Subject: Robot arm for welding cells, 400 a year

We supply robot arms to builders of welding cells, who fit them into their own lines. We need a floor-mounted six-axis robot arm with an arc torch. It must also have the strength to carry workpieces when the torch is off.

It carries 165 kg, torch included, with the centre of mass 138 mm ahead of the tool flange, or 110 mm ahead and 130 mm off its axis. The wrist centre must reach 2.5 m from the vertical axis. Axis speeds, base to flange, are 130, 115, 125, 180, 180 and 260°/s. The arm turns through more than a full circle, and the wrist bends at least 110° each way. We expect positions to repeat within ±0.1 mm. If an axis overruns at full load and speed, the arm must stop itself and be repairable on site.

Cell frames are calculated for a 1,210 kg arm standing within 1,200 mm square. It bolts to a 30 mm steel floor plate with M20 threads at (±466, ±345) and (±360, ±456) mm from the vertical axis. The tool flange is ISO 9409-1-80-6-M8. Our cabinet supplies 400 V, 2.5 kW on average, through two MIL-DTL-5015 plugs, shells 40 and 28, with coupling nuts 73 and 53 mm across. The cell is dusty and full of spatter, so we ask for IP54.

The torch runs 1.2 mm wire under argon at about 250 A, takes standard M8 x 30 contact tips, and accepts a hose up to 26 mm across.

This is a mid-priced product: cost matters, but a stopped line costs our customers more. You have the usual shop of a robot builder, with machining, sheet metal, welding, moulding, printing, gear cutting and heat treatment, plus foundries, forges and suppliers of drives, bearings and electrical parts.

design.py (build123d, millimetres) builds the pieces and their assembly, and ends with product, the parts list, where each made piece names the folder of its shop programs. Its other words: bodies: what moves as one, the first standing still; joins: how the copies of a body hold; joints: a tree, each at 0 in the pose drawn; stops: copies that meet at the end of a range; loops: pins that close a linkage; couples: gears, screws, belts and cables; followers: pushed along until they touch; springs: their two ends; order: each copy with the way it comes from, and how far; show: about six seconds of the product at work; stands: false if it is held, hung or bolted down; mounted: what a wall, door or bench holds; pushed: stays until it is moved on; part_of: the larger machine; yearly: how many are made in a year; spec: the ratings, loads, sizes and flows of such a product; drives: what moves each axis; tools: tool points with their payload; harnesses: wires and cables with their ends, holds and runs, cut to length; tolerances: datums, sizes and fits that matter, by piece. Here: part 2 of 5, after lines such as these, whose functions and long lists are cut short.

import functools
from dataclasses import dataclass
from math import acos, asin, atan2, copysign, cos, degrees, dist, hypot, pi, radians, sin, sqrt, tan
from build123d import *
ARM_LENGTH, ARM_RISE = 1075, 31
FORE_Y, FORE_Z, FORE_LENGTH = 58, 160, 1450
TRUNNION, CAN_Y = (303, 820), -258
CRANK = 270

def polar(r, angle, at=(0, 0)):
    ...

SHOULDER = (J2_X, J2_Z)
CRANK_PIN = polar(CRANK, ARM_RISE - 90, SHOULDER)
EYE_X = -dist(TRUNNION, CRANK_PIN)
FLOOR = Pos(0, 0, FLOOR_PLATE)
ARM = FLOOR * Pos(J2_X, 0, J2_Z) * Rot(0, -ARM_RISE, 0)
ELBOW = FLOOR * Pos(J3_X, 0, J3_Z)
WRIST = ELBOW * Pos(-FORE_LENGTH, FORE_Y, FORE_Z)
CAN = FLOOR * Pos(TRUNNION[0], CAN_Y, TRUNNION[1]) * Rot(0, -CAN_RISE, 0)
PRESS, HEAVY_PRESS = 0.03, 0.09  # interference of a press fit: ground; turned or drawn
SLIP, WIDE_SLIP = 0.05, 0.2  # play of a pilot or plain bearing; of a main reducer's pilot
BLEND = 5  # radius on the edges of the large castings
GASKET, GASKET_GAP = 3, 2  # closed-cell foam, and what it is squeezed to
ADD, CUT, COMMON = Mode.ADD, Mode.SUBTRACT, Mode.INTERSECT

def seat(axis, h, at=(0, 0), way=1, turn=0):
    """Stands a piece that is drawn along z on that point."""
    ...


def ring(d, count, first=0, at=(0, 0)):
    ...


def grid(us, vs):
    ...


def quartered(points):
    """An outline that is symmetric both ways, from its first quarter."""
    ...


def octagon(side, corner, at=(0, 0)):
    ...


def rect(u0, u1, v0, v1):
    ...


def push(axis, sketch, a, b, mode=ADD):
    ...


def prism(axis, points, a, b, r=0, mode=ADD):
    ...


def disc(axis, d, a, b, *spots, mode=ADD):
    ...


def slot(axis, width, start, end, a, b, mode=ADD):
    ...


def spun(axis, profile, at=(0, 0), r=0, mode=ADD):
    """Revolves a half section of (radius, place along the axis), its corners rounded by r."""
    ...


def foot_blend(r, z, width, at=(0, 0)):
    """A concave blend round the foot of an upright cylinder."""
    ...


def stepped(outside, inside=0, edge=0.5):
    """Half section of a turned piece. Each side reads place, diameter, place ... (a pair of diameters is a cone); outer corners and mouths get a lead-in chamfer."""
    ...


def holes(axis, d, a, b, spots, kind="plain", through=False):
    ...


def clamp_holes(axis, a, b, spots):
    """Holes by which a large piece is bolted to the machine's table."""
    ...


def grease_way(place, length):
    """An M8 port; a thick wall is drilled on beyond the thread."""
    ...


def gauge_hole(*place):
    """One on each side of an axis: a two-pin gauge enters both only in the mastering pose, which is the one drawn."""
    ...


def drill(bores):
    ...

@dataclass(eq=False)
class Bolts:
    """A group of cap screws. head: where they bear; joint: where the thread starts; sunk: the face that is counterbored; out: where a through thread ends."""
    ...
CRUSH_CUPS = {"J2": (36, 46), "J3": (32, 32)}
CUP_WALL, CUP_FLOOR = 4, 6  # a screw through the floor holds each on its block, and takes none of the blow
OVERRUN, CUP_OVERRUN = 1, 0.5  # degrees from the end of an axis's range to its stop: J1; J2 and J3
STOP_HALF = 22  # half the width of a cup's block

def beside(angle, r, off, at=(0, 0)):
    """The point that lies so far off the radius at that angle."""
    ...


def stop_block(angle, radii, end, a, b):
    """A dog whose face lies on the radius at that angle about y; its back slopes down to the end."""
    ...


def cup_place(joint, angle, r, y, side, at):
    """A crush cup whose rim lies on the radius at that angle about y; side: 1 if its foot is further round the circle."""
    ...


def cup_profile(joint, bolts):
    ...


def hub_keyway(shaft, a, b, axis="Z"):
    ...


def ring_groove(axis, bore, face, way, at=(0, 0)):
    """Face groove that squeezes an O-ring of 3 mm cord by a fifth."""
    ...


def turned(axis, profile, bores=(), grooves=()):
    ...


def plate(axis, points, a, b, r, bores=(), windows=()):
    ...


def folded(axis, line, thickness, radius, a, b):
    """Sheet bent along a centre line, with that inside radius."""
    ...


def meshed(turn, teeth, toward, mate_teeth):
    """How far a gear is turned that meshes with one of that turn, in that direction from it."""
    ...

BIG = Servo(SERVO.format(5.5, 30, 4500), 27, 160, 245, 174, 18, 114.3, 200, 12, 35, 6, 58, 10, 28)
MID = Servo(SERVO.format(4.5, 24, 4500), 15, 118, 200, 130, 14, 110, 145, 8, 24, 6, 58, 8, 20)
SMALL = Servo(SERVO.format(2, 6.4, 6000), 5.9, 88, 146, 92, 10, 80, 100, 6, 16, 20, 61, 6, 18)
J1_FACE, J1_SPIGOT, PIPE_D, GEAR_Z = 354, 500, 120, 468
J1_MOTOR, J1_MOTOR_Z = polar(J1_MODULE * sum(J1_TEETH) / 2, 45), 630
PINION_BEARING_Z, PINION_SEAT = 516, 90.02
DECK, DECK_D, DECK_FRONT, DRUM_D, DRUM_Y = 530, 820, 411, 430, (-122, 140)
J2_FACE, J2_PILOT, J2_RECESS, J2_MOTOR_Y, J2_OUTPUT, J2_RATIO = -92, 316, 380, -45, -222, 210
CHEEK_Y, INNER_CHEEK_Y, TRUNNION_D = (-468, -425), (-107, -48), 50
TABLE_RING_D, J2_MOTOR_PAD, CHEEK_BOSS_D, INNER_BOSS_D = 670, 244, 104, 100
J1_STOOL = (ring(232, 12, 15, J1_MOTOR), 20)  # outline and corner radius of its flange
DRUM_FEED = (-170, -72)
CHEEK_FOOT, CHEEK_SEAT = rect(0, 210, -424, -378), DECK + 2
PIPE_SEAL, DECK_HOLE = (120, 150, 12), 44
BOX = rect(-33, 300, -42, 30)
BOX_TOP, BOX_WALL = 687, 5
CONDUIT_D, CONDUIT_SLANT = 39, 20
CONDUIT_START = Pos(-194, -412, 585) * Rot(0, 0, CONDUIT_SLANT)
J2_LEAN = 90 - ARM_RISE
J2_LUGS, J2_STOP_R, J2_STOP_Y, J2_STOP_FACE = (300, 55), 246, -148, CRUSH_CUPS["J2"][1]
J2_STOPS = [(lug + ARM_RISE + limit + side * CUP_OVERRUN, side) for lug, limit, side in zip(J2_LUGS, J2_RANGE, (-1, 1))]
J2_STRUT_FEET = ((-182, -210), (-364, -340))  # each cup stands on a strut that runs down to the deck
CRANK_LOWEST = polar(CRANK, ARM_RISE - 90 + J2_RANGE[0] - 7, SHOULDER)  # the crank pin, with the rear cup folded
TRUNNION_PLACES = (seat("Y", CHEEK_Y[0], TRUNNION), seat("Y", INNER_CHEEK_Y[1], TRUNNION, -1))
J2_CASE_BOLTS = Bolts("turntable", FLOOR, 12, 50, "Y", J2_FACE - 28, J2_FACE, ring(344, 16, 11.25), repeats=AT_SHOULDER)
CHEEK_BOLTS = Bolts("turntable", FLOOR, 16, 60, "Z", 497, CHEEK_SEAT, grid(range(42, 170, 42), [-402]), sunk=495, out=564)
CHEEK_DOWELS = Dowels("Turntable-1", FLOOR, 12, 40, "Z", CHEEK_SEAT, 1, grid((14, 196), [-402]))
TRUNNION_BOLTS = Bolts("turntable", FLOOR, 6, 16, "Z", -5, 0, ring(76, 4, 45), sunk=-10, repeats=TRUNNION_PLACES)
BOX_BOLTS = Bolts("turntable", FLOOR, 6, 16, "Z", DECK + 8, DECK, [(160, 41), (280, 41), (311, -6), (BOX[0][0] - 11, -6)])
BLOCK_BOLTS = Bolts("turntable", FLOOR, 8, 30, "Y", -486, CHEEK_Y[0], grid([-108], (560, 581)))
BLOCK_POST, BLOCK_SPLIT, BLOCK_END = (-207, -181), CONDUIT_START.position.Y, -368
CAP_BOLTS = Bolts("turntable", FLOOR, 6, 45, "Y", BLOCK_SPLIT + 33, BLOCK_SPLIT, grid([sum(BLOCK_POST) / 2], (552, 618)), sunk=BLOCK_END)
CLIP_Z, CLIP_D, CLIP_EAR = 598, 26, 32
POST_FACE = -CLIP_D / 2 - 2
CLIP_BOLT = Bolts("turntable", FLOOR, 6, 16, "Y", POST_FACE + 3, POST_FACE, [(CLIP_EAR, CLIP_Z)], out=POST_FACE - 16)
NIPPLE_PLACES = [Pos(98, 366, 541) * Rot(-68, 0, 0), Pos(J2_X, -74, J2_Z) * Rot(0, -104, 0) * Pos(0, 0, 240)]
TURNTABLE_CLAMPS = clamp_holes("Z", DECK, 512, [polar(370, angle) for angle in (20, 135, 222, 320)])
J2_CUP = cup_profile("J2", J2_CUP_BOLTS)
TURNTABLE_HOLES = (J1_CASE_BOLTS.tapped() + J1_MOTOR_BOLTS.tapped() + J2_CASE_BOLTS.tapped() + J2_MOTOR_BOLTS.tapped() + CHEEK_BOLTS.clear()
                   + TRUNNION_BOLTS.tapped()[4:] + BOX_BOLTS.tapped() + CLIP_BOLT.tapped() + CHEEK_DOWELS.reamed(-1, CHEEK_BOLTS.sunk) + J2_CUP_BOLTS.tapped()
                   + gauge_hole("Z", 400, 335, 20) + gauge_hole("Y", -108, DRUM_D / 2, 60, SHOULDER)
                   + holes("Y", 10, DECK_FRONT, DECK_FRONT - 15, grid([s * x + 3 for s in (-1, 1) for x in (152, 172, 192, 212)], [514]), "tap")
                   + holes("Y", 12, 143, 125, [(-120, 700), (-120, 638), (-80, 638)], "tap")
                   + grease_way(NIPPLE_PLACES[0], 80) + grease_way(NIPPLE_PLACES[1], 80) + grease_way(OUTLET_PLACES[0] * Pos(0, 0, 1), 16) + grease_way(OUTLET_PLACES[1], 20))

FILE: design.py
def turntable_casting(stock=0):
    s = stock
    with BuildPart() as rib:
        prism("Y", [(305, 405), (334, 405), (334, 412), (396, 497), (396, 515), (305, 515)], -10, 10)
    with BuildPart() as boss:
        spun("Z", stepped((-40, (36, 24), 0), edge=0))
    with BuildPart() as hollow:
        prism("Y", [(-368, 531), (-108, 531), (-108, 760), (-452, 665), (-368, 575)], -96, 121, 8)
        disc("Y", DRUM_D - 6, -100, 125, SHOULDER, mode=CUT)
        disc("Z", 70, 500, 540, (-180, 0), (-255, 60))
        prism("Z", rect(DRUM_FEED[0] - 30, DRUM_FEED[0] + 30, -110, -50), 520, 760, 8, CUT)  # a post through which a riser feeds the drum's ring
    with BuildPart() as table:
        spun("Z", [(0, J1_FACE - s), (TABLE_RING_D / 2, J1_FACE - s), (TABLE_RING_D / 2, 406), (331, 410), (316, 410), (312, 414), (312, 508), (318, 514), (390, 514), (396, 495), (407, 495), (DECK_D / 2, 498), (DECK_D / 2, DECK - 3), (407, DECK), (0, DECK)])
        prism("Z", rect(-222, 228, 300, DECK_FRONT), 495, DECK, 4)
        prism("Z", [(-222, -300), (-222, -385), (-185, -424), (217, -424), (217, -300)], 495, DECK, 4)
        for x in (-222, 163):
            prism("Z", rect(x, x + 65, 365, DECK_FRONT), 474, 495, 4)
        with Locations([Rot(0, 0, a) for a in (150, 165, 180, 195, 210, 243, 261, 279, 297)]):
            add(rib.part)
        # shoulder drum on its pedestal
        prism("Y", [(-384, 520), (-95, 520), (-95, 790), (-475, 672), (-384, 570)], -110, 135, 6)
        spun("Y", stepped((DRUM_Y[0], DRUM_D, DRUM_Y[1]), edge=4), SHOULDER)
        prism("Y", [(-100, 525), (-45, 525), (-100, 740)], -110, -92)
        prism("Y", [polar(r, angle, SHOULDER) for r, angle in ((205, 184), (236, 190), (236, 198), (228, 230), (205, 230))], -88, -62, 3)  # rib under the grease boss
        prism("X", [(130, 525), (166, 525), (130, 585)], -368, -270)
        prism("Y", [(-135, 525), (-25, 525), (-66, 610), (-66, 719), (-135, 719)], 112, 135)
        prism("Y", rect(-133, -67, 620, 717), 130, 143, 4)
        for z in (648, 676):
            prism("Y", rect(-94, -80, z, z + 16), 141, 143, 2, CUT)
        for x in (-174, -266):
            prism("X", [(130, 525), (222, 525), (140, 632 if x > -200 else 605), (130, 605)], x - 11, x + 11)
        # J1 motor stool
        disc("Z", 164, 520, 602, J1_MOTOR)
        foot_blend(81.5, DECK, 18, J1_MOTOR)
        prism("Z", J1_STOOL[0], 600, J1_MOTOR_Z + s, J1_STOOL[1])
        disc("Z", 116, 445, 520, J1_MOTOR)
        # inner balancer cheek; its boss rises beside the J1 motor
        prism("Y", [(150, 525), (290, 525), (300, 700), (340, 800), (268, 848)], -96, -62, 4)
        disc("Y", INNER_BOSS_D, INNER_CHEEK_Y[0], INNER_CHEEK_Y[1] + s, TRUNNION)
        prism("Z", CHEEK_FOOT, DECK - 5, CHEEK_SEAT + s, 4)
        prism("Z", rect(CLIP_EAR - 10, CLIP_EAR + 10, CLIP_BOLT.out, POST_FACE), DECK - 5, CLIP_Z + 10, 2)
        with Locations(NIPPLE_PLACES):
            add(boss.part)
        # rooms
        add(hollow.part, mode=CUT)
        for ((angle, side), feet), (near, a, b) in grid(zip(J2_STOPS, J2_STRUT_FEET), ((DRUM_D / 2 + 4, J2_STOP_Y - STOP_HALF, DRUM_Y[0] + 2), (200, DRUM_Y[0] + 2, -90))):
            head = [beside(angle, r, side * (J2_STOP_FACE + off), SHOULDER) for r, off in ((near, 0), *grid([J2_STOP_R + STOP_HALF], (0, 12)))]
            prism("Y", [*head, *grid(feet, [DECK - 5])][::side], a, b, 2)
        spun("Z", [(0, 340), (J1_SPIGOT / 2 - s, 340), (J1_SPIGOT / 2 - s, 368), (256, 370), (256, 388), (294, 388), (299, 393), (299, 504), (291, 512), (100, 512), (92, 500), (0, 500)], mode=CUT)
        spun("Z", [(304, 340), (324, 340), (322, 394), (312, 394), (304, 376)], mode=CUT)
        slot("Z", 22, (98, 270), (98, 284), 497, 518, CUT)
        spun("Z", stepped((457, 92, PINION_BEARING_Z - 3, PINION_SEAT - 2 * s, 540), edge=0), J1_MOTOR, mode=CUT)
        disc("Z", 136, 538, 606, J1_MOTOR, mode=CUT)
        disc("Z", BIG.pilot - 2 * s, 600, 640, J1_MOTOR, mode=CUT)
        spun("Z", stepped((495, PIPE_SEAL[1] - 2 * s, 512 - s, 126, DECK - 10, (DECK_HOLE + 8, DECK_HOLE), DECK - 6, DECK_HOLE, DECK + 1), edge=0), mode=CUT)
        disc("Z", 16, DECK - 17, DECK - 8, BOX_BOLTS.spots[-1])  # keeps that screw's hole blind
        spun("Y", stepped((-130, J2_RECESS - 2 * s, J2_FACE - s, J2_PILOT - 2 * s, -78, 324, -70, BIG.pilot - 2 * s, 0), edge=0), SHOULDER, mode=CUT)
        spun("Y", [(0, J2_MOTOR_Y + s), (J2_MOTOR_PAD / 2, J2_MOTOR_Y + s), (J2_MOTOR_PAD / 2, -50), (150, -50), (156, -44), (182, -44), (188, -20), (197, -14), (197, 137), (201, 144), (0, 144)], SHOULDER, mode=CUT)
        disc("Y", TRUNNION_D - 2 * s, -110, -40, TRUNNION, mode=CUT)
        prism("Z", rect(-240, -168, -332, -180), DECK - 28, DECK - 10, 20)  # the wall follows the crank's trough
        prism("Z", rect(-235, -110, -345, -185), DECK - 6, DECK + 1, 20, CUT)  # clears the balancer crank
        slot("Y", 94, CRANK_PIN, CRANK_LOWEST, -330, -192, CUT)
    return table.part


def make_turntable():
    with BuildPart() as table:
        add(turntable_casting())
        drill(TURNTABLE_HOLES + TURNTABLE_CLAMPS)
    return table.part


def make_j2_crush_cup():
    return turned("Z", J2_CUP)


CHEEK_WALL = CHEEK_Y[0] + 16
CHEEK_PAD_HOLES = holes("Y", 10, CHEEK_Y[0] - 5, CHEEK_WALL, [(108, 656), (171, 656), (-16, 582), (-16, 543)], "tap", True)
CHEEK_HOLES = CHEEK_BOLTS.tapped() + CHEEK_DOWELS.reamed(1, CHEEK_BOLTS.out) + TRUNNION_BOLTS.tapped()[:4] + BLOCK_BOLTS.tapped()


def cheek_casting(stock=0):
    outer, inner = CHEEK_Y
    with BuildPart() as cheek:
        prism("Y", [(-175, 495), (217, 495), (235, 560), polar(62, -28, TRUNNION), TRUNNION, polar(62, 111, TRUNNION), (-107, 731), (-138, 710), (-162, 677), (-175, 634)], outer + 2, inner)
        disc("Y", 124, outer + 2, CAN_Y - 151, TRUNNION)
        chamfer(cheek.faces().sort_by(Axis.Y)[0].edges(), 2.5)
        disc("Y", CHEEK_BOSS_D, outer - stock, inner, TRUNNION)
        prism("Z", rect(0, 210, inner, -378), CHEEK_SEAT - stock, 564, 4)
        prism("Y", rect(-170, -93, 541, 629), outer, inner, 3)
        for pad in (rect(86, 192, 628, 684), rect(-39, 7, 521, 603), rect(212, 238, 504, 556)):
            prism("Y", pad, outer - 5, inner, 3)
        prism("Y", [(-88, 510), (-2, 510), (-2, 566), (220, 566), (302, 742), (232, 780), (218, 828), (-88, 718)], CHEEK_WALL, inner, 8, CUT)
        disc("Y", TRUNNION_D - 2 * stock, outer - 10, inner + 20, TRUNNION, mode=CUT)
    return cheek.part


def make_cheek():
    with BuildPart() as cheek:
        add(cheek_casting())
        drill(CHEEK_HOLES + CHEEK_PAD_HOLES)
    return cheek.part


BLOCK_RUN, BLOCK_LAND, BLOCK_MOUTH = 36, 6, 43  # half the length of the slanted bore and of the land that grips, diameter of its mouths
CONDUIT_RIB = (35, 1.6)  # diameter and width
BLOCK_OUTLINE, BLOCK_Z = [(BLOCK_POST[0], -486), (-93, -486), (-93, CHEEK_Y[0]), (BLOCK_POST[1], CHEEK_Y[0]), (BLOCK_POST[1], BLOCK_SPLIT), (BLOCK_POST[0], BLOCK_SPLIT)], (541, 629)
CAP_OUTLINE = rect(*BLOCK_POST, BLOCK_SPLIT, BLOCK_END)


def conduit_seat():
    rib, width = CONDUIT_RIB
    half = [(0, BLOCK_RUN), (BLOCK_MOUTH / 2, BLOCK_RUN), (BLOCK_MOUTH / 2, BLOCK_LAND), (CONDUIT_D / 2, BLOCK_LAND), (CONDUIT_D / 2, width / 2), (rib / 2, width / 2)]
    return CONDUIT_START * turned("X", [*[(r, -h) for r, h in half], *half[::-1]])


def make_conduit_block():
    with BuildPart() as block:
        prism("Z", BLOCK_OUTLINE, *BLOCK_Z)
        fillet(block.edges().filter_by(Axis.Z).sort_by_distance((*BLOCK_OUTLINE[3], BLOCK_Z[0]))[0], 6.5)
        add(conduit_seat(), mode=CUT)
        drill(BLOCK_BOLTS.clear() + CAP_BOLTS.tapped())
    return block.part


def make_conduit_cap():
    with BuildPart() as cap:
        prism("Z", CAP_OUTLINE, *BLOCK_Z)
        add(conduit_seat(), mode=CUT)
        drill(CAP_BOLTS.clear())
    return cap.part


def make_cable_clip():
    low, high = CLIP_Z - 7.5, CLIP_Z + 7.5
    with BuildPart() as clip:
        disc("Z", CLIP_D + 4, low, high)
        prism("Z", rect(0, CLIP_EAR + 8, POST_FACE, CLIP_BOLT.head), low, high)
        disc("Z", CLIP_D, low, high, mode=CUT)
        drill(CLIP_BOLT.clear())
    return clip.part


# cable glands of the junction box: J2 encoder, J2 brake, J1 encoder, J1 brake; J2 power, J1 power. J2's stand on square bosses: x, z, side
GLAND_BOSSES, BOX_RELIEF, BOX_BAND = [(60, 632, 26), (118, 556, 26), (82, 566, 42)], 3, 580
SIDE_GLANDS = [seat("Y", BOX[2][1] + BOX_RELIEF, (x, z)) for x, z, _ in GLAND_BOSSES]
THIN_GLANDS = [*SIDE_GLANDS[:2], seat("Z", BOX_TOP, (245, -6)), seat("Z", BOX_TOP, (150, 8))]
THICK_GLANDS = [SIDE_GLANDS[2], seat("Z", BOX_TOP, (195, -12))]
THIN_HOLE, THICK_HOLE = 18, 32  # the M12 and M23 plugs pass them
BOX_OUTLET, FITTING_HOLE = (4, 652), 40.5  # where the conduit starts
# a black cover shuts the window from inside; there are gaskets under it and under the rim
BOX_WINDOW, WINDOW_COVER = rect(75, 270, 648, 672), rect(65, 280, 636, 681)
WINDOW_Y = BOX[2][1] - BOX_WALL - GASKET_GAP
WINDOW_BOLTS = Bolts("turntable", FLOOR, 3, 12, "Y", BOX[2][1], WINDOW_Y, grid((90, 172.5, 255), (642, 676.5)), out=WINDOW_Y - 4)
BOX_HOLES = BOX_BOLTS.clear() + WINDOW_BOLTS.clear()
GLAND_HOLES = [h.moved(place) for d, places in ((THIN_HOLE, THIN_GLANDS), (THICK_HOLE, THICK_GLANDS)) for place in places for h in holes("Z", d, 0, -BOX_WALL - BOX_RELIEF, [(0, 0)], "flat", True)]


def junction_box_casting():
    (x0, y0), (x1, y1) = BOX[0], BOX[2]
    with BuildPart() as box:
        prism("Z", BOX, DECK, BOX_TOP, 7)
        fillet(box.edges().group_by(Axis.Z)[-1], 4)
        for x, y in BOX_BOLTS.spots:
            slot("Z", 20, (x, y), (max(x0 + 15, min(x, x1 - 15)), min(y, y1 - 15)), DECK, DECK + 8)
        prism("Z", rect(x0 - 1, x1 + 1, y0 - 1, y1 + 1), DECK, BOX_BAND, 8)
        for pad in (rect(110, 175, 596, 626), *[rect(x - side / 2, x + side / 2, z - side / 2, z + side / 2) for x, z, side in GLAND_BOSSES]):
            prism("Y", pad, y1 - 1, y1 + BOX_RELIEF, 3)
        disc("Y", 12, y1, y1 + 5, (125, 611), (160, 611))
        prism("Z", rect(60, 126, -21, 9), BOX_TOP - 1, BOX_TOP, 3, CUT)
        disc("Z", 12, BOX_TOP - 1, BOX_TOP, (75, -6), (111, -6))
        prism("Z", rect(x0 + BOX_WALL, x1 - BOX_WALL, y0 + BOX_WALL, y1 - BOX_WALL), DECK, BOX_TOP - BOX_WALL, 3, CUT)
        prism("Z", rect(x0 - 2, x1 + 2, y0 - 2, y1 + 2), DECK, DECK + GASKET_GAP, mode=CUT)
        prism("Y", BOX_WINDOW, y1 - BOX_WALL, y1, 4, CUT)
        (start, low), (end, high) = BOX_WINDOW[0], BOX_WINDOW[2]
        spun("X", stepped((start - 3, 12, start + 16, 7, end + 3), edge=0), (y1 + 1.5, (low + high) / 2))  # bar across the window
    return box.part


def make_junction_box():
    with BuildPart() as box:
        add(junction_box_casting())
        disc("Y", FITTING_HOLE, BOX[0][1], BOX[0][1] + BOX_WALL, BOX_OUTLET, mode=CUT)
        drill(BOX_HOLES + GLAND_HOLES)
    return box.part


def make_box_gasket():
    (x0, y0), (x1, y1), width = BOX[0], BOX[2], BOX_WALL + 2
    return plate("Z", BOX, DECK, DECK + GASKET, 7, windows=[rect(x0 + width, x1 - width, y0 + width, y1 - width)])


def make_window_cover():
    return plate("Y", WINDOW_COVER, WINDOW_BOLTS.out, WINDOW_Y, 4, WINDOW_BOLTS.tapped())


def make_window_gasket():
    return plate("Y", WINDOW_COVER, WINDOW_Y, WINDOW_Y + GASKET, 4, WINDOW_BOLTS.clear(), [BOX_WINDOW])


# ---------------------------------------------------------------- lower arm, with the J2 and J3 reducers
ARM_Y, ARM_EDGES, ARM_WALL = (-283, -150), (-58, 180), 10
ELBOW_END, CRANK_AT = (ARM_LENGTH, 0), (0, -CRANK)
J3_FACE, J3_PILOT, J3_MOTOR_Y, J3_OUTPUT, J3_RATIO, CARRIER_D = -132, 280, -35, -212, 210, 290
HUB_SPOTS = [polar(129, group + 15 * (k - 2.5)) for group in (90, 210, 330) for k in range(6)]
HUB_WEB, PIN_D, LUGS, CONDUIT_T = 28, 35, ((-320, -285), (-231, -196)), 68
PLATE_Y, TROUGH_Y, GLIDE = -297, -250, 2  # the conduit slides on plastic strips of that thickness
J3_RANGE = (J2_LEAN - 79, J2_LEAN + 180)
# two crush cups on the arm's inner face, at these angles, meet the elbow's dogs
J3_STOPS, J3_STOP_R, J3_STOP_Y, J3_STOP_FACE = ((143, 1), (188, -1)), 200, -106, CRUSH_CUPS["J3"][1]
J3_CUPS = [cup_place("J3", angle, J3_STOP_R, J3_STOP_Y, side, ELBOW_END) for angle, side in J3_STOPS]
J3_BLOCK = polar(J3_STOP_R, sum(angle for angle, _ in J3_STOPS) / 2, ELBOW_END)
ARM_SCOOP = (280, -105)

J2_HUB_BOLTS = Bolts("lower arm", ARM, 16, 55, "Y", J2_OUTPUT - HUB_WEB, J2_OUTPUT, HUB_SPOTS)
J3_HUB_BOLTS = Bolts("lower arm", ARM * Pos(ARM_LENGTH, 0, 0), 16, 55, "Y", J3_OUTPUT - HUB_WEB, J3_OUTPUT, HUB_SPOTS)
J3_CASE_BOLTS = Bolts("elbow", ELBOW, 10, 40, "Y", J3_FACE - 24, J3_FACE, ring(320, 16, 11.25))
J3_CUP_BOLTS = Bolts("lower arm", ARM, 6, 16, "Z", CUP_FLOOR, 0, [(0, 0)], repeats=J3_CUPS)
PLATE_BOLTS = Bolts("lower arm", ARM, 8, 16, "Y", PLATE_Y - 4, PLATE_Y, grid((432, 610), (CONDUIT_T - 64, CONDUIT_T + 64)))
STRAP_BOLTS = Bolts("lower arm", ARM, 8, 16, "Y", ARM_Y[0] - 3, ARM_Y[0], grid((715, 772, 790), (CONDUIT_T - 54, CONDUIT_T + 54)))
CRANK_BOLTS = Bolts("lower arm", ARM, 6, 16, "Z", -6, 0, ring(54, 3, 90), repeats=(seat("Y", LUGS[0][0] - 2, CRANK_AT),))
ARM_RELIEF = 90
ARM_CLAMPS = (clamp_holes("Y", J2_OUTPUT - HUB_WEB, J2_OUTPUT, [(0, 0)]) + clamp_holes("Y", J3_OUTPUT - HUB_WEB, J3_OUTPUT, [ELBOW_END])
              + clamp_holes("Y", ARM_Y[0], -250, [(770, CONDUIT_T)]))
J3_CUP = cup_profile("J3", J3_CUP_BOLTS)
ARM_HOLES = (J2_HUB_BOLTS.clear() + [h.moved(Pos(ARM_LENGTH, 0, 0)) for h in J3_HUB_BOLTS.clear()] + PLATE_BOLTS.tapped() + STRAP_BOLTS.tapped() + CRANK_BOLTS.tapped()
             + J3_CUP_BOLTS.tapped() + gauge_hole("Y", -138, DRUM_D / 2, 60 - ARM_RISE) + gauge_hole("Y", -180, 181, -ARM_RISE, ELBOW_END))


def spoked_hub(at, face, floor):
    """Three bolt pockets between spokes that dip toward the centre boss."""
    with BuildSketch() as pockets:
        Circle(160)
        Circle(42, mode=CUT)
        with PolarLocations(100, 3, 30):
            Rectangle(200, 26, mode=CUT)
        fillet(pockets.vertices(), 16)
    push("Y", Pos(*at) * pockets.sketch, face, floor, CUT)
    spun("Y", [(0, face - 1), (163, face - 1), (158, face + 3), (44, face + 30), (25, face + 30), (22, face + 33), (22, floor), (0, floor)], at, mode=CUT)


def lower_arm_casting(stock=0):
    s, (outer, inner), (low, high) = stock, ARM_Y, ARM_EDGES
    with BuildPart() as room:
        prism("Y", [(100, -140), (280, low + ARM_WALL), (810, low + ARM_WALL), (980, -140), (1050, high - ARM_WALL), (60, high - ARM_WALL)], outer + ARM_WALL, inner - ARM_WALL)
        disc("Y", 384, outer, inner, mode=CUT)
        disc("Y", 366, outer, inner, ELBOW_END, mode=CUT)
        fillet(room.edges().filter_by(Axis.Y), 8)
        prism("Z", [(264, outer), (332, TROUGH_Y + ARM_WALL), (700, TROUGH_Y + ARM_WALL), (700, outer)], -24, 160, mode=CUT)  # the wall follows the trough
        prism("Y", rect(680, 806, -2, 138), outer, -252, 12, CUT)
        disc("Y", 274, inner - 20 - ARM_WALL, inner, ARM_SCOOP, mode=CUT)
        disc("Y", 510, inner - 3 - ARM_WALL, inner, mode=CUT)
        disc("Y", 620, inner - 3 - ARM_WALL, inner, ELBOW_END, mode=CUT)
        disc("Y", 150, inner - 25, inner, J3_BLOCK, mode=CUT)
    with BuildPart() as arm:
        prism("Y", [(0, 0), polar(190, -60), (278, low), (278, high), (60, high)], -320, inner)
        prism("Z", [(195, -321), (195, -320), (272, outer), (280, outer), (280, -321)], -200, 200, mode=CUT)
        prism("Y", [(278, low), (808, low), polar(180, 240, ELBOW_END), ELBOW_END, (ARM_LENGTH - 4, high), (278, high)], outer, inner)
        fillet(arm.edges().filter_by(Axis.Y, reverse=True).filter_by(Axis.Z, reverse=True), BLEND)
        for lug in LUGS:
            prism("Y", [(-125, -135), (-62, -205), polar(45, 195, CRANK_AT), polar(45, -25, CRANK_AT), (94, -162)], *lug)
            disc("Y", 90, *lug, CRANK_AT)
        disc("Y", 76, LUGS[0][0] - 2 - s, LUGS[0][1], CRANK_AT)
        # reliefs in the inner face
        disc("Y", 254, inner - 20, inner, ARM_SCOOP, mode=CUT)
        disc("Y", 490, inner - 3, inner, mode=CUT)
        disc("Y", 600, inner - 3, inner, ELBOW_END, mode=CUT)
        spun("Y", stepped((-320, 381, -158, DRUM_D, -125), edge=3))
        spun("Y", stepped((-305, 362, -138), edge=3), ELBOW_END)
        prism("Y", [polar(210, J2_LUGS[1]), polar(271, J2_LUGS[1]), (206, 175)], -250, -125, 2)  # stop lug
        stop_block(J2_LUGS[0], (150, J2_STOP_R + 25), 145, J2_STOP_Y - 26, -125)
        prism("Y", [beside(angle, r, side * J3_STOP_FACE, ELBOW_END) for angle, side in J3_STOPS for r in (175, J3_STOP_R + 32)[::side]], inner - 5, J3_STOP_Y + STOP_HALF, 2)
        prism("Y", rect(222, 258, 40, 82), inner - 5, -128, 5)  # pad
        add(room.part, mode=CUT)
        prism("Y", rect(735, 785, 25, 112), inner - 15, inner, 6, CUT)  # core windows
        prism("Y", rect(268, 345, -42, -2), inner - 32, inner, 15, CUT)
        # trough for the conduit, and the rails of its plate
        prism("Z", [(283, outer - 1), (335, TROUGH_Y), (650, TROUGH_Y), (692, outer - 1)], CONDUIT_T - 81, CONDUIT_T + 81, mode=CUT)
        prism("Z", [(650, outer - 1), (650, TROUGH_Y), (800, outer - 1)], CONDUIT_T - 26, CONDUIT_T + 26, mode=CUT)
        for side in (-1, 1):
            prism("Y", rect(406, 636, *sorted((CONDUIT_T + side * 53, CONDUIT_T + side * 83))), PLATE_Y, -248, 3)
        spoked_hub((0, 0), -320, J2_OUTPUT - HUB_WEB)
        spoked_hub(ELBOW_END, -305, J3_OUTPUT - HUB_WEB)
        spun("Y", stepped((J2_OUTPUT + s, CARRIER_D - 2 * s, J2_OUTPUT + 6, (330, 350), -137, 376, -120), edge=0), mode=CUT)
        spun("Y", stepped((J3_OUTPUT + s, CARRIER_D - 2 * s, J3_OUTPUT + 6, (322, 330), -171, 344, -130), edge=0), ELBOW_END, mode=CUT)
        for face, at in ((J2_OUTPUT, (0, 0)), (J3_OUTPUT, ELBOW_END)):
            disc("Y", ARM_RELIEF, face - 6, face + 5, at, mode=CUT)
        disc("Y", PIN_D - 2 * s, -330, -190, CRANK_AT, mode=CUT)
    return arm.part


def make_lower_arm():
    with BuildPart() as arm:
        add(lower_arm_casting())
        drill(ARM_HOLES + ARM_CLAMPS)
    return arm.part


def make_j3_crush_cup():
    return turned("Z", J3_CUP)


def make_cable_plate():
    return plate("Y", rect(405, 637, CONDUIT_T - 84, CONDUIT_T + 84), PLATE_Y - 4, PLATE_Y, 5, PLATE_BOLTS.clear())


def make_label_plate():
    return plate("Y", rect(426, 616, CONDUIT_T - 50, CONDUIT_T + 50), PLATE_Y - 6, PLATE_Y - 4, 3)


STRAP_SHEET, STRAP_BAND, STRAP_FEET, STRAP_TOE, STRAP_CORNER = 3, (719, 753), (700, 805), 42, 10
STRAP_LINE = [(ARM_Y[0] - STRAP_SHEET / 2 - rise, CONDUIT_T + t) for rise, t in ((0, -70), (0, -30), (47, -30), (47, 30), (0, 30), (0, 70))]


def make_conduit_strap():
    with BuildPart() as strap:
        folded("X", STRAP_LINE, STRAP_SHEET, STRAP_SHEET, *STRAP_FEET)
        for a, b in zip(STRAP_FEET, STRAP_BAND):
            prism("X", rect(-350, -270, CONDUIT_T - STRAP_TOE, CONDUIT_T + STRAP_TOE), a, b, mode=CUT)
        fillet(strap.edges().filter_by(Axis.Y).group_by(Axis.X)[-1], STRAP_CORNER)
        drill(STRAP_BOLTS.clear())
    return strap.part


# they stand 3 past the steel's edges
GLIDE_PLACES = [seat("Y", PLATE_Y, (521, CONDUIT_T)), seat("Y", TROUGH_Y, (521, CONDUIT_T), -1)]
STRAP_GLIDE_PLACES = [seat("Y", ARM_Y[0] - 47, (sum(STRAP_BAND) / 2, CONDUIT_T)),
                      *[seat("Z", CONDUIT_T + side * (30 - STRAP_SHEET / 2), (sum(STRAP_BAND) / 2, ARM_Y[0] - 24), -side) for side in (-1, 1)]]


def glide(length, width):
    return plate("Z", quartered([(length / 2, width / 2)]), 0, GLIDE, 2)


def make_j2_reducer_case():
    with BuildPart() as case:
        spun("Y", stepped((J2_OUTPUT + 10, J2_PILOT, J2_FACE - 28, 370, J2_FACE, J2_PILOT - WIDE_SLIP, -79), CARRIER_D + 0.4, 1))
        ring_groove("Y", 320, J2_FACE, -1)
        drill(J2_CASE_BOLTS.clear())
    return case.part


def make_j2_reducer_carrier():
    return turned("Y", stepped((J2_OUTPUT, CARRIER_D - WIDE_SLIP, -82), (J2_OUTPUT, 0, -165, BIG.shaft + 20, -82), 1), J2_HUB_BOLTS.tapped())


def make_j3_reducer_case():
    with BuildPart() as case:
        spun("Y", stepped((J3_OUTPUT + 10, 302, J3_FACE - 24, 339, J3_FACE, J3_PILOT - WIDE_SLIP, -92), (J3_OUTPUT + 10, CARRIER_D + 0.4, -150, 250.4, -92), 1))
        ring_groove("Y", 290, J3_FACE, -1)
        drill(J3_CASE_BOLTS.clear())
    return case.part


def make_j3_reducer_carrier():
    return turned("Y", stepped((J3_OUTPUT, CARRIER_D - WIDE_SLIP, -150.5, 250, -94), (J3_OUTPUT, 0, -155, 44, -94), 1), J3_HUB_BOLTS.tapped())


INPUT_BOLTS = {"J2": Bolts("J2 rotor", FLOOR * seat("Y", J2_MOTOR_Y, SHOULDER), BIG.end_screw, 60, "Z", -104, -BIG.reach, [(0, 0)], sunk=-115),
               "J3": Bolts("J3 rotor", ELBOW * seat("Y", J3_MOTOR_Y), MID.end_screw, 60, "Z", -106, -MID.reach, [(0, 0)], sunk=-115)}


def reducer_input(m, bolt):
    """The input gear that comes with a cycloidal reducer, keyed and bolted to the motor's shaft."""
    with BuildPart() as gear:
        spun("Z", stepped((-115, m.shaft + 18, -m.collar), (-115, 0, -m.reach - 1, m.shaft, -m.collar)))
        hub_keyway(m.shaft, -m.reach - 1, -m.collar)
        drill(bolt.clear())
    return gear.part


# ---------------------------------------------------------------- spring balancer
CAN_D, CAN_BORE, CAN_X, CAN_FLANGE, CAN_BOSS = 284, 264, (-262, 172), octagon(310, 90), 150
CAN_PLATE_X, CAN_SPIGOT_BORE, GUIDE_D, ROD_D, BUSH_D = -282, 253, 52, 40, 48
PISTON_X, PISTON_SEAT = 445, 489  # from the rod's eye
SPRING_GROOVE_DEPTH, CAN_FLOOR = 4, 157
SPRING_SEAT = CAN_X[0] - SPRING_GROOVE_DEPTH
SPRING_LENGTH = EYE_X + PISTON_SEAT - SPRING_SEAT
# nested, with ground ends: 43 N/mm, 5 kN with the arm upright, 16.2 kN and 4300 N m at J2 with it fully forward, where the coils keep the gaps of EN 13906
# outside diameter, wire, active coils, free length, hand
SPRINGS = {"Outer spring": (252, 18, 4.7, 513, "right"), "Second spring": (208, 15, 5.9, 530, "left"), "Third spring": (170, 12, 7, 540, "right"), "Inner spring": (138, 10, 8.9, 545, "left")}
SPRING_GROOVES = [(outer - 2 * wire - 1, outer + 1) for outer, wire, *_ in SPRINGS.values()]  # each spring stands in one at both ends
PLATE_RING = (184, 196, 1.5)

CAN_BOLTS = Bolts("balancer can", CAN, 10, 40, "X", CAN_PLATE_X, CAN_X[0], ring(306, 8, 22.5), out=CAN_X[0] + 24)
CAN_COVER_BOLTS = Bolts("balancer can", CAN, 5, 10, "X", 168, 164, ring(156, 4, 45), out=CAN_FLOOR)
CAN_HOLES = CAN_BOLTS.tapped() + CAN_COVER_BOLTS.tapped()
# a bush's bore closes by its interference, and is turned so much larger
GUIDE_BUSH = stepped((CAN_PLATE_X - 6, 70, CAN_PLATE_X, GUIDE_D + HEAVY_PRESS, -212), (CAN_PLATE_X - 6, 48, CAN_PLATE_X - 2, ROD_D + SLIP, -212))
ROD_TIP = 23.5
BALANCER_ROD = stepped((ROD_TIP, 24, 53, ROD_D - 2 * SLIP, PISTON_X, 24, PISTON_X + 46), edge=1.5)
ROD_RELIEF = (19.5, 48, 53)
PISTON = stepped((PISTON_X, 84, PISTON_SEAT - 14, 110, PISTON_SEAT - SPRING_GROOVE_DEPTH, 252, PISTON_SEAT + 10), (PISTON_X, 24.5, PISTON_X + 20, 60, PISTON_SEAT + 10), 1)
PISTON_VENTS = holes("X", 7, PISTON_SEAT + 10, PISTON_SEAT - 14, ring(97, 4), through=True)
TRUNNION_JOURNAL = (40 - SLIP, 59, 77)
TRUNNION_SHANK = (TRUNNION_D - SLIP, 0, TRUNNION_JOURNAL[1])
TRUNNION_PIN = stepped((-10, 96, 0, TRUNNION_SHANK[0], TRUNNION_JOURNAL[1], TRUNNION_JOURNAL[0], TRUNNION_JOURNAL[2]), edge=1)
CAP_GROOVE, CAP_GROOVES = (46, 4, 1), grid([0], range(-20, 21, 8))
TRUNNION_BUSH = stepped((0, BUSH_D + HEAVY_PRESS, 17), 40 + HEAVY_PRESS)
EYE_BUSH = stepped((-26, 45 + HEAVY_PRESS, 26), PIN_D + HEAVY_PRESS)
CRANK_PIN_PROFILE = stepped((-6, 70, 0, PIN_D - SLIP, 126), edge=1)
# the pins are hardened and ground; grease goes from a nipple in the head to a groove in the middle of the bush: diameter, from, to
CRANK_GROOVE, TRUNNION_GROOVE = (PIN_D - 2, 62, 66), (38, 66.5, 69.5)
EYE_R, EYE_END, EYE_HALF = 40, 53, 25
EYE_HOLES = holes("X", 24, EYE_END, 18, [(0, 0)], "tap", True)


def pin_grease_way(head, groove):
    d, a, b = groove
    return holes("Z", 8, head, head + 10, [(0, 0)], "tap") + holes("Z", 6.8, head, b, [(0, 0)]) + holes("X", 2.5, d / 2 + 1, 0, [(0, (a + b) / 2)])


CRANK_GREASE, TRUNNION_GREASE = pin_grease_way(CRANK_BOLTS.head, CRANK_GROOVE), pin_grease_way(TRUNNION_BOLTS.sunk, TRUNNION_GROOVE)
PIN_NIPPLES = [ARM * CRANK_BOLTS.repeats[0] * seat("Z", CRANK_BOLTS.head, way=-1), *[FLOOR * place * seat("Z", TRUNNION_BOLTS.sunk, way=-1) for place in TRUNNION_PLACES]]


def spring_grooves(floor, way):
    for inner, outer in SPRING_GROOVES:
        spun("X", rect(inner / 2, outer / 2, floor, floor + way * SPRING_GROOVE_DEPTH), mode=CUT)


def can_casting(stock=0):
    s = stock
    with BuildPart() as can:
        spun("X", stepped((CAN_X[0] + 5, CAN_D + 8, CAN_X[0] + 58, (CAN_D + 8, CAN_D), CAN_X[0] + 62, CAN_D, CAN_X[1]), edge=4))
        prism("X", CAN_FLANGE, CAN_X[0] - s, CAN_X[0] + 24, 12)
        disc("Y", 92, -CAN_BOSS - s, CAN_BOSS + s)
        spun("X", stepped((CAN_X[0] - 10, CAN_BORE - 2 * s, CAN_X[0] + 8, CAN_BORE + 2, CAN_FLOOR - 5, (CAN_BORE + 2, CAN_BORE - 8), CAN_FLOOR, 130, 164, (192, 200), CAN_X[1]), edge=0), mode=CUT)
        disc("Y", BUSH_D - 2 * s, -160, 160, mode=CUT)
    return can.part


def make_balancer_can():
    with BuildPart() as can:
        add(can_casting())
        drill(CAN_HOLES)
    return can.part


def can_plate_casting(stock=0):
    with BuildPart() as lid:
        prism("X", CAN_FLANGE, CAN_PLATE_X - stock, CAN_X[0] + stock, 12)
        spun("X", rect(CAN_SPIGOT_BORE / 2 - stock, CAN_BORE / 2 - SLIP + stock, CAN_X[0], CAN_X[0] + 5 + stock))
        disc("X", GUIDE_D - 2 * stock, -300, -240, mode=CUT)
    return lid.part


def make_can_plate():
    with BuildPart() as lid:
        add(can_plate_casting())
        spring_grooves(SPRING_SEAT, 1)
        spun("X", rect(PLATE_RING[0] / 2, PLATE_RING[1] / 2, CAN_PLATE_X, CAN_PLATE_X + PLATE_RING[2]), mode=CUT)
        drill(CAN_BOLTS.clear())
    return lid.part


COVER_SEAMS = [ring(140, 2), ring(140, 2, 90)]


def make_can_cover():
    with BuildPart() as cover:
        disc("X", 176, CAN_COVER_BOLTS.joint, CAN_COVER_BOLTS.head)
        for seam in COVER_SEAMS:
            slot("X", 0.5, *seam, CAN_COVER_BOLTS.head - 0.3, CAN_COVER_BOLTS.head, CUT)
        drill(CAN_COVER_BOLTS.clear() + holes("X", 5, CAN_COVER_BOLTS.head, CAN_COVER_BOLTS.joint, [(0, -50)], through=True))
    return cover.part


def make_guide_bush():
    return turned("X", GUIDE_BUSH)


def make_balancer_rod():
    return turned("X", BALANCER_ROD, grooves=[ROD_RELIEF])


def make_spring_disc():
    with BuildPart() as piston:
        spun("X", PISTON)
        spring_grooves(PISTON_SEAT, -1)
        drill(PISTON_VENTS)
    return piston.part


def make_rod_eye():
    with BuildPart() as eye:
        disc("Y", 2 * EYE_R, -EYE_HALF, EYE_HALF)
        prism("Y", rect(0, EYE_END, -EYE_R, EYE_R), -EYE_HALF, EYE_HALF)
        disc("Y", 45, -EYE_HALF, EYE_HALF, mode=CUT)
        drill(EYE_HOLES)
    return eye.part


def make_eye_bush():
    return turned("Y", EYE_BUSH)


def make_crank_pin():
    return turned("Z", CRANK_PIN_PROFILE, CRANK_BOLTS.clear() + CRANK_GREASE, [CRANK_GROOVE])


def make_trunnion_pin():
    with BuildPart() as pin:
        add(turned("Z", TRUNNION_PIN, TRUNNION_GREASE, [TRUNNION_GROOVE]))
        with BuildSketch(Plane.XY.offset(TRUNNION_BOLTS.sunk)):
            with Locations(CAP_GROOVES):
                SlotOverall(*CAP_GROOVE[:2])
        extrude(amount=CAP_GROOVE[2], mode=CUT)
        drill(TRUNNION_BOLTS.clear())
    return pin.part


def make_trunnion_bush():
    return turned("Z", TRUNNION_BUSH)


def coil(outer, wire, *_):
    return turned("Z", stepped((0, outer, SPRING_LENGTH), outer - 2 * wire, 0))


def make_outer_spring():
    return coil(*SPRINGS["Outer spring"])


def make_second_spring():
    return coil(*SPRINGS["Second spring"])


def make_third_spring():
    return coil(*SPRINGS["Third spring"])


def make_inner_spring():
    return coil(*SPRINGS["Inner spring"])


# ---------------------------------------------------------------- elbow housing, with the wrist's gearbox
FORE_AXIS, ELBOW_D, MOTOR_FACE, FORE_FACE, FORE_BOSS_D, FORE_PILOT, GEARBOX_FRONT = (FORE_Y, FORE_Z), 340, -162, -280, 252, 150, -258
WRIST_MODULE, PINION_TEETH, PINION_WIDTH = 2, 37, 14
# for each wrist axis: teeth of the input gear, direction of the motor, place in the stack from the rear
WRIST_STAGES = {"J4": (63, 44, 2), "J5": (49, -31, 1), "J6": (49, 121.5, 0)}
WRIST_MOTORS = {j: polar(WRIST_MODULE * (teeth + PINION_TEETH) / 2, angle, FORE_AXIS) for j, (teeth, angle, _) in WRIST_STAGES.items()}
PINION_TURNS = {j: meshed(0, teeth, angle, PINION_TEETH) for j, (teeth, angle, _) in WRIST_STAGES.items()}
TAIL_SEAT, TAIL_FLOOR, FORE_SEAL = 28.03, -169, 160  # the last bearing of the J6 shaft floats in its seat
REAR_WALL, TUNNEL_END, TUNNEL_SIDE = MOTOR_FACE - 3, -73, -57
HUB_BOX, HUB_BOX_END, HUB_CENTRE = rect(100, 170, -60, 50), -101, (135, -5)
HUB_LUG, SPOT_FACE = REAR_WALL + 5, 1.5  # the box's lugs are spot-faced so deep, down to this level
HUB_BOARD, HUB_POSTS = (90, 52), [(40, 21), (-40, -21), (40, -21), (-40, 21)]
HUB_PLUGS = {"Trunk": (26, -2), "J3": (-24, 0), "J4": (-8, 8), "J5": (8, 8), "J6": (8, -10)}
HUB_PLACE = seat("X", REAR_WALL + 8, HUB_CENTRE, turn=90)
CONNECTOR_BLOCK, CONNECTOR_POCKET, BLOCK_FACE = rect(-179, -93, 160, 260), rect(-166, -99, 166, 246), -117
CONDUIT_END, USER_LEAD, USER_GLAND, USER_SOCKET = (-123, 220), (-158, 236), (30, -24), (78, -12)
J3_DOGS = [(angle + ARM_RISE + limit - side * CUP_OVERRUN, -side) for (angle, side), limit in zip(J3_STOPS, J3_RANGE)]

FORE_BOLTS = Bolts("elbow", WRIST, 10, 35, "X", FORE_LENGTH + FORE_FACE - 16, FORE_LENGTH + FORE_FACE, ring(186, 12, 15))
J3_MOTOR_BOLTS = Bolts("elbow", ELBOW, 8, 30, "Y", J3_MOTOR_Y + MID.foot, J3_MOTOR_Y, MID.spots(), out=-55)
WRIST_MOTOR_BOLTS = Bolts("elbow", ELBOW, 6, 20, "X", MOTOR_FACE + SMALL.foot, MOTOR_FACE, [p for at in WRIST_MOTORS.values() for p in SMALL.spots(at)])
PINION_BOLTS = {j: Bolts(f"{j} rotor", ELBOW, 6, 20, "X", MOTOR_FACE - 65, MOTOR_FACE - SMALL.reach, [at]) for j, at in WRIST_MOTORS.items()}
FRONT_PLATE_BOLTS = Bolts("elbow", ELBOW, 5, 12, "X", GEARBOX_FRONT - 3, GEARBOX_FRONT, grid((-8, 108), (-51, 15)), out=GEARBOX_FRONT + 10)
CONNECTOR_BOLTS = Bolts("elbow", ELBOW, 5, 60, "Y", BLOCK_FACE + 7, TUNNEL_SIDE, [(-172.5, 167), (-172.5, 253), (-100, 253)], sunk=BLOCK_FACE)
RED_BOX_BOLTS = Bolts("elbow", ELBOW, 5, 12, "X", TUNNEL_END + 2, TUNNEL_END, [(-51, 200), (-51, 270), (-20, 292), (40, 292)])
HUB_BOX_BOLTS = Bolts("elbow", ELBOW, 5, 12, "X", HUB_LUG, REAR_WALL, [(92, -40), (92, 30), (178, -5)], sunk=HUB_LUG + SPOT_FACE, out=-178)
HUB_BOARD_BOLTS = Bolts("elbow", ELBOW, 3, 6, "Z", 1.6, 0, HUB_POSTS, repeats=(HUB_PLACE,))
ELBOW_NIPPLES = [Pos(0, -72, 0) * Rot(0, 160, 0) * Pos(0, 0, 172), seat("Z", 289, (-225, 68))]
ELBOW_OUTLETS = [seat("Y", -41, polar(112, 60)), seat("Y", -70, (-225, 135), -1)]
ELBOW_CLAMPS = (clamp_holes("Y", 190, 168, [(-182, -100)]) + clamp_holes("Y", 76, 66, [(-100, 210)]) + clamp_holes("Y", TUNNEL_SIDE, -45, [(-100, 210)])
                + clamp_holes("X", REAR_WALL, -184, [(184, 290), (60, -30)]))
ELBOW_HOLES = (J3_CASE_BOLTS.tapped() + J3_MOTOR_BOLTS.tapped() + WRIST_MOTOR_BOLTS.tapped() + [h.moved(Pos(-FORE_LENGTH, *FORE_AXIS)) for h in FORE_BOLTS.tapped()]
               + FRONT_PLATE_BOLTS.tapped() + CONNECTOR_BOLTS.tapped() + RED_BOX_BOLTS.tapped() + HUB_BOX_BOLTS.tapped()
               + [h.moved(HUB_PLACE) for h in holes("Z", 3, -8, -14, HUB_POSTS, "tap")] + grease_way(ELBOW_NIPPLES[0], 20) + grease_way(ELBOW_NIPPLES[1], 24)
               + grease_way(ELBOW_OUTLETS[0], 14) + grease_way(ELBOW_OUTLETS[1], 22) + gauge_hole("Y", -120, ELBOW_D / 2, 0))


def elbow_casting(stock=0):
    s = stock
    with BuildPart() as boss:
        disc("Z", 22, -12, 0)
    with BuildPart() as lower_room:
        prism("X", rect(-60, 180, -60, 110), GEARBOX_FRONT + 10, -178, 8)
        disc("X", 248, GEARBOX_FRONT, -170, FORE_AXIS, mode=CUT)
        disc("X", 124, GEARBOX_FRONT, -170, WRIST_MOTORS["J5"], mode=CUT)
    with BuildPart() as elbow:
        spun("Y", [(0, J3_FACE - s), (ELBOW_D / 2, J3_FACE - s), (ELBOW_D / 2, 21), (ELBOW_D / 2 - 4, 25), (0, 25)])
        prism("Y", [(-175, -70), (-110, -128), (0, 0), (-96, 138), (-175, 138)], -70, 20)
        prism("X", rect(-70, 190, -70, 153), GEARBOX_FRONT, REAR_WALL, 6)
        prism("Y", [(-250, -68), (-185, -119), (REAR_WALL, -119), (REAR_WALL, -68)], 168, 190)  # horn
        prism("X", rect(-70, 194, -71, -63), GEARBOX_FRONT - 4, REAR_WALL, 3)  # lip
        prism("Y", [(-180, 260), (-180, 302), (-220, 302), (-228, 260)], 96, 110, 3)  # gusset
        for angle, side in J3_DOGS:
            stop_block(angle, (130, J3_STOP_R + STOP_HALF), side * 92, J3_STOP_Y - 23, J3_STOP_Y + 25)
        disc("X", FORE_BOSS_D, FORE_FACE - s, -180, FORE_AXIS)
        prism("X", [(TUNNEL_SIDE, 145), (196, 145), (196, 178), (186, 190), (186, 262), (196, 274), (196, 303), (TUNNEL_SIDE, 303)], -184, REAR_WALL, 5)
        for j in ("J4", "J6"):
            spun("X", stepped((-246, 104, -180), edge=8), WRIST_MOTORS[j])
        for at in WRIST_MOTORS.values():
            prism("X", octagon(SMALL.flange, 8, at), REAR_WALL - 1, MOTOR_FACE + s)
        for y, z in ((176, 196), (176, 266), (-48, 196), (-48, 222)):
            spun("X", stepped((-214, 22, -180), edge=4), (y, z))
        for z in (-16, 51):
            slot("Y", 24, (-225, z), (-181, z), 188, 195)
        # hood over the J6 motor
        prism("X", [(TUNNEL_SIDE, 135), (-45, 135), (-45, 286), (66, 286), (66, 200), (76, 200), (76, 298), (TUNNEL_SIDE, 298)], REAR_WALL - 1, TUNNEL_END, 3)
        prism("Y", rect(-160, -108, 166, 240), TUNNEL_SIDE, -44, 8, CUT)
        with Locations(ELBOW_NIPPLES):
            add(boss.part)
        # rooms
        add(lower_room.part, mode=CUT)
        prism("X", rect(2, 98, -46, 10), GEARBOX_FRONT, GEARBOX_FRONT + 11, 8, CUT)
        spun("X", stepped((FORE_FACE - 10, FORE_PILOT - 2 * s, FORE_FACE + 10, FORE_PILOT + 4, -237, 226, -178 - s, TAIL_SEAT - 2 * s, TAIL_FLOOR - s), edge=0), FORE_AXIS, mode=CUT)
        spun("X", rect(22, 113, -190, -178), FORE_AXIS, mode=CUT)
        prism("Y", [(-190, 92), (-144, 92), (-120, 124), (-190, 124)], -54, 6, 5, CUT)  # cores out the corner between drum and gearbox
        disc("X", 85, -237, -178, *WRIST_MOTORS.values(), mode=CUT)
        disc("X", SMALL.pilot - 2 * s, -180, MOTOR_FACE + 5, *WRIST_MOTORS.values(), mode=CUT)
        spun("Y", stepped((-140, J3_PILOT - 2 * s, -112, 284, -102, (284, 316), -90, 316, -55, MID.pilot - 2 * s, 0), edge=0), mode=CUT)
        spun("Y", [(141, -56), (158, -56), (158, -41), (147, -41)], mode=CUT)  # the wall follows the step on the motor's side
        spun("Y", [(0, J3_MOTOR_Y + s), (92, J3_MOTOR_Y + s), (92, -41), (132, -41), (138, -25), (150, -25), (154, -20), (154, 22), (158, 26), (0, 26)], mode=CUT)
    return elbow.part


def make_elbow_housing():
    with BuildPart() as elbow:
        add(elbow_casting())
        ring_groove("X", FORE_SEAL, FORE_FACE, 1, FORE_AXIS)
        drill(ELBOW_HOLES + ELBOW_CLAMPS)
    return elbow.part


def make_front_plate():
    entries = [hole for d, at in ((16, USER_SOCKET), (THIN_HOLE, USER_GLAND)) for hole in holes("X", d, GEARBOX_FRONT - 3, GEARBOX_FRONT, [at])]
    return plate("X", rect(-16, 116, -59, 23), GEARBOX_FRONT - 3, GEARBOX_FRONT, 6, FRONT_PLATE_BOLTS.clear() + entries)


def make_socket_nut():
    with BuildPart() as nut:
        prism("Z", ring(19 / cos(pi / 6), 6), -6, -3)
        disc("Z", 16, -6, -3, mode=CUT)
    return nut.part


def make_user_socket():
    return turned("Z", stepped((-12, 16, 0, 22, 5)))


def make_connector_block():
    with BuildPart() as block:
        prism("Y", CONNECTOR_BLOCK, BLOCK_FACE, TUNNEL_SIDE)
        prism("Y", CONNECTOR_POCKET, BLOCK_FACE + 5, TUNNEL_SIDE, 10, CUT)
        disc("Y", FITTING_HOLE, BLOCK_FACE, BLOCK_FACE + 5, CONDUIT_END, mode=CUT)
        drill(CONNECTOR_HOLES)
    return block.part


CONNECTOR_HOLES = CONNECTOR_BOLTS.clear() + holes("Y", 10, BLOCK_FACE, BLOCK_FACE + 5, [USER_LEAD], through=True)


def make_conduit_fitting():
    return turned("Z", stepped((-12, 40, 0, 46, 14), (-12, 32, 2, CONDUIT_D, 14)))


HUB_BOX_WALL = 4


def hub_box_casting():
    (y0, z0), (y1, z1) = HUB_BOX[0], HUB_BOX[2]
    with BuildPart() as box:
        prism("X", HUB_BOX, REAR_WALL, HUB_BOX_END, 6)
        fillet(box.edges().group_by(Axis.X)[-1], 3)
        for y, z in HUB_BOX_BOLTS.spots:
            slot("X", 16, (y, z), (HUB_CENTRE[0], z), REAR_WALL, HUB_BOX_BOLTS.sunk)
        prism("X", rect(y0 + HUB_BOX_WALL, y1 - HUB_BOX_WALL, z0 + HUB_BOX_WALL, z1 - HUB_BOX_WALL), REAR_WALL, HUB_BOX_END - HUB_BOX_WALL, 3, CUT)
        prism("X", rect(y0 + 12, y1 - 12, z0 + 16, z1 - 16), HUB_BOX_END - HUB_BOX_WALL, HUB_BOX_END, 8, CUT)
    return box.part


def make_hub_box():
    with BuildPart() as box:
        add(hub_box_casting())
        drill(HUB_BOX_BOLTS.clear())
    return box.part


def hub_entry(name):
    """Where a cable passes the box's wall, straight over its plug."""
    u, v = HUB_PLUGS[name]
    return HUB_BOX_END - HUB_BOX_WALL / 2, HUB_CENTRE[0] - v, HUB_CENTRE[1] + u


def make_hub_grommet():
    (y0, z0), (y1, z1) = HUB_BOX[0], HUB_BOX[2]
    with BuildPart() as grommet:
        prism("X", rect(y0 + 11.7, y1 - 11.7, z0 + 15.7, z1 - 15.7), HUB_BOX_END - HUB_BOX_WALL - 2, HUB_BOX_END, 8)
        prism("X", rect(y0 + 8, y1 - 8, z0 + 12, z1 - 12), HUB_BOX_END, HUB_BOX_END + 2, 10)
        for name in HUB_PLUGS:
            disc("X", 10.5 if name == "Trunk" else 5, HUB_BOX_END - 8, HUB_BOX_END + 2, hub_entry(name)[1:], mode=CUT)
    return grommet.part


def make_hub_board():
    return plate("Z", quartered([(HUB_BOARD[0] / 2, HUB_BOARD[1] / 2)]), 0, 1.6, 0, holes("Z", 3.2, 0, 1.6, HUB_POSTS))


# red box: a vented hood welded between two end plates
RED_SHEET, RED_X, FAN_AT = 2, (TUNNEL_END + 2, 111), (-4, 252)
RED_LINE = [(-76, 173), (-76, 308), (-60, 339), (52, 339), (68, 308), (68, 173)]
RED_END = [(-77, 173), (69, 173), (69, 308), (52.5, 340), (-60.5, 340), (-77, 308)]
RED_NOTCH = (RED_X[0] + 24, 198)  # beside the connector block: its end and its top
RED_VENTS, VENT_WIDTH = [((x, z), (x + 52, z)) for x in (-42, 30) for z in (207, 223, 274, 290)], 8
FAN_BOLTS = Bolts("elbow", ELBOW, 4, 12, "X", RED_X[1] + RED_SHEET, RED_X[1], ring(50 * sqrt(2), 4, 45, FAN_AT))


def make_red_hood():
    with BuildPart() as hood:
        folded("X", RED_LINE, RED_SHEET, RED_SHEET, *RED_X)
        for vent in RED_VENTS:
            slot("Y", VENT_WIDTH, *vent, -80, 72, CUT)
        prism("Y", rect(RED_X[0], RED_NOTCH[0], 160, RED_NOTCH[1]), -80, -70, mode=CUT)
    return hood.part


def make_red_front():
    with BuildPart() as front:
        prism("X", RED_END, TUNNEL_END, RED_X[0], 3)
        prism("X", rect(-40, 62, 160, 283), TUNNEL_END, RED_X[0], 3, CUT)
        prism("X", rect(-90, -60, 160, RED_NOTCH[1]), TUNNEL_END, RED_X[0], 3, CUT)
        drill(RED_BOX_BOLTS.clear())
    return front.part


def make_red_back():
    y, z = FAN_AT
    with BuildPart() as back:
        prism("X", RED_END, RED_X[1], RED_X[1] + RED_SHEET, 3)
        for k in range(-3, 4):
            half = 14 if abs(k) == 2 else 28  # shorter between the fan's screws
            slot("X", 8, (y + 12 * k, z - half), (y + 12 * k, z + half), RED_X[1], RED_X[1] + RED_SHEET, CUT)
        drill(FAN_BOLTS.clear() + holes("X", 10, RED_X[1], RED_X[1] + RED_SHEET, RED_BOX_BOLTS.spots))  # a driver reaches the fixing screws
    return back.part


def make_fan():
    y, z = FAN_AT
    with BuildPart() as fan:
        prism("X", rect(y - 30, y + 30, z - 30, z + 30), RED_X[1] - 25, RED_X[1], 4)
        spun("X", rect(14, 28.5, RED_X[1] - 25, RED_X[1]), FAN_AT, mode=CUT)
        for root, tip in zip(ring(24, 7, 0, FAN_AT), ring(57, 7, 30, FAN_AT)):
            slot("X", 2, root, tip, RED_X[1] - 22, RED_X[1] - 3)
        drill(FAN_BOLTS.tapped())
    return fan.part


# ---------------------------------------------------------------- forearm and its nested shafts, from the wrist centre
TUBE_D, TUBE_WALL, TUBE_X = 150, 8, (279, 1040)
SOCKET_X, J4_FACE, J4_PILOT, WRIST_FACE = FORE_LENGTH + FORE_FACE, 180, 132, 143
PILOT_END = SOCKET_X + 5  # the flange's last step belongs to the elbow, so that the welded forearm goes between the lathe's centres
J4_BEARING_X = PILOT_END - 12
# each end of the tube is bored for a socket's spigot, which backs a single-bevel butt weld
TUBE_SEAT, SPIGOT_LENGTH, WELD_BEVEL = 136, 15, 5
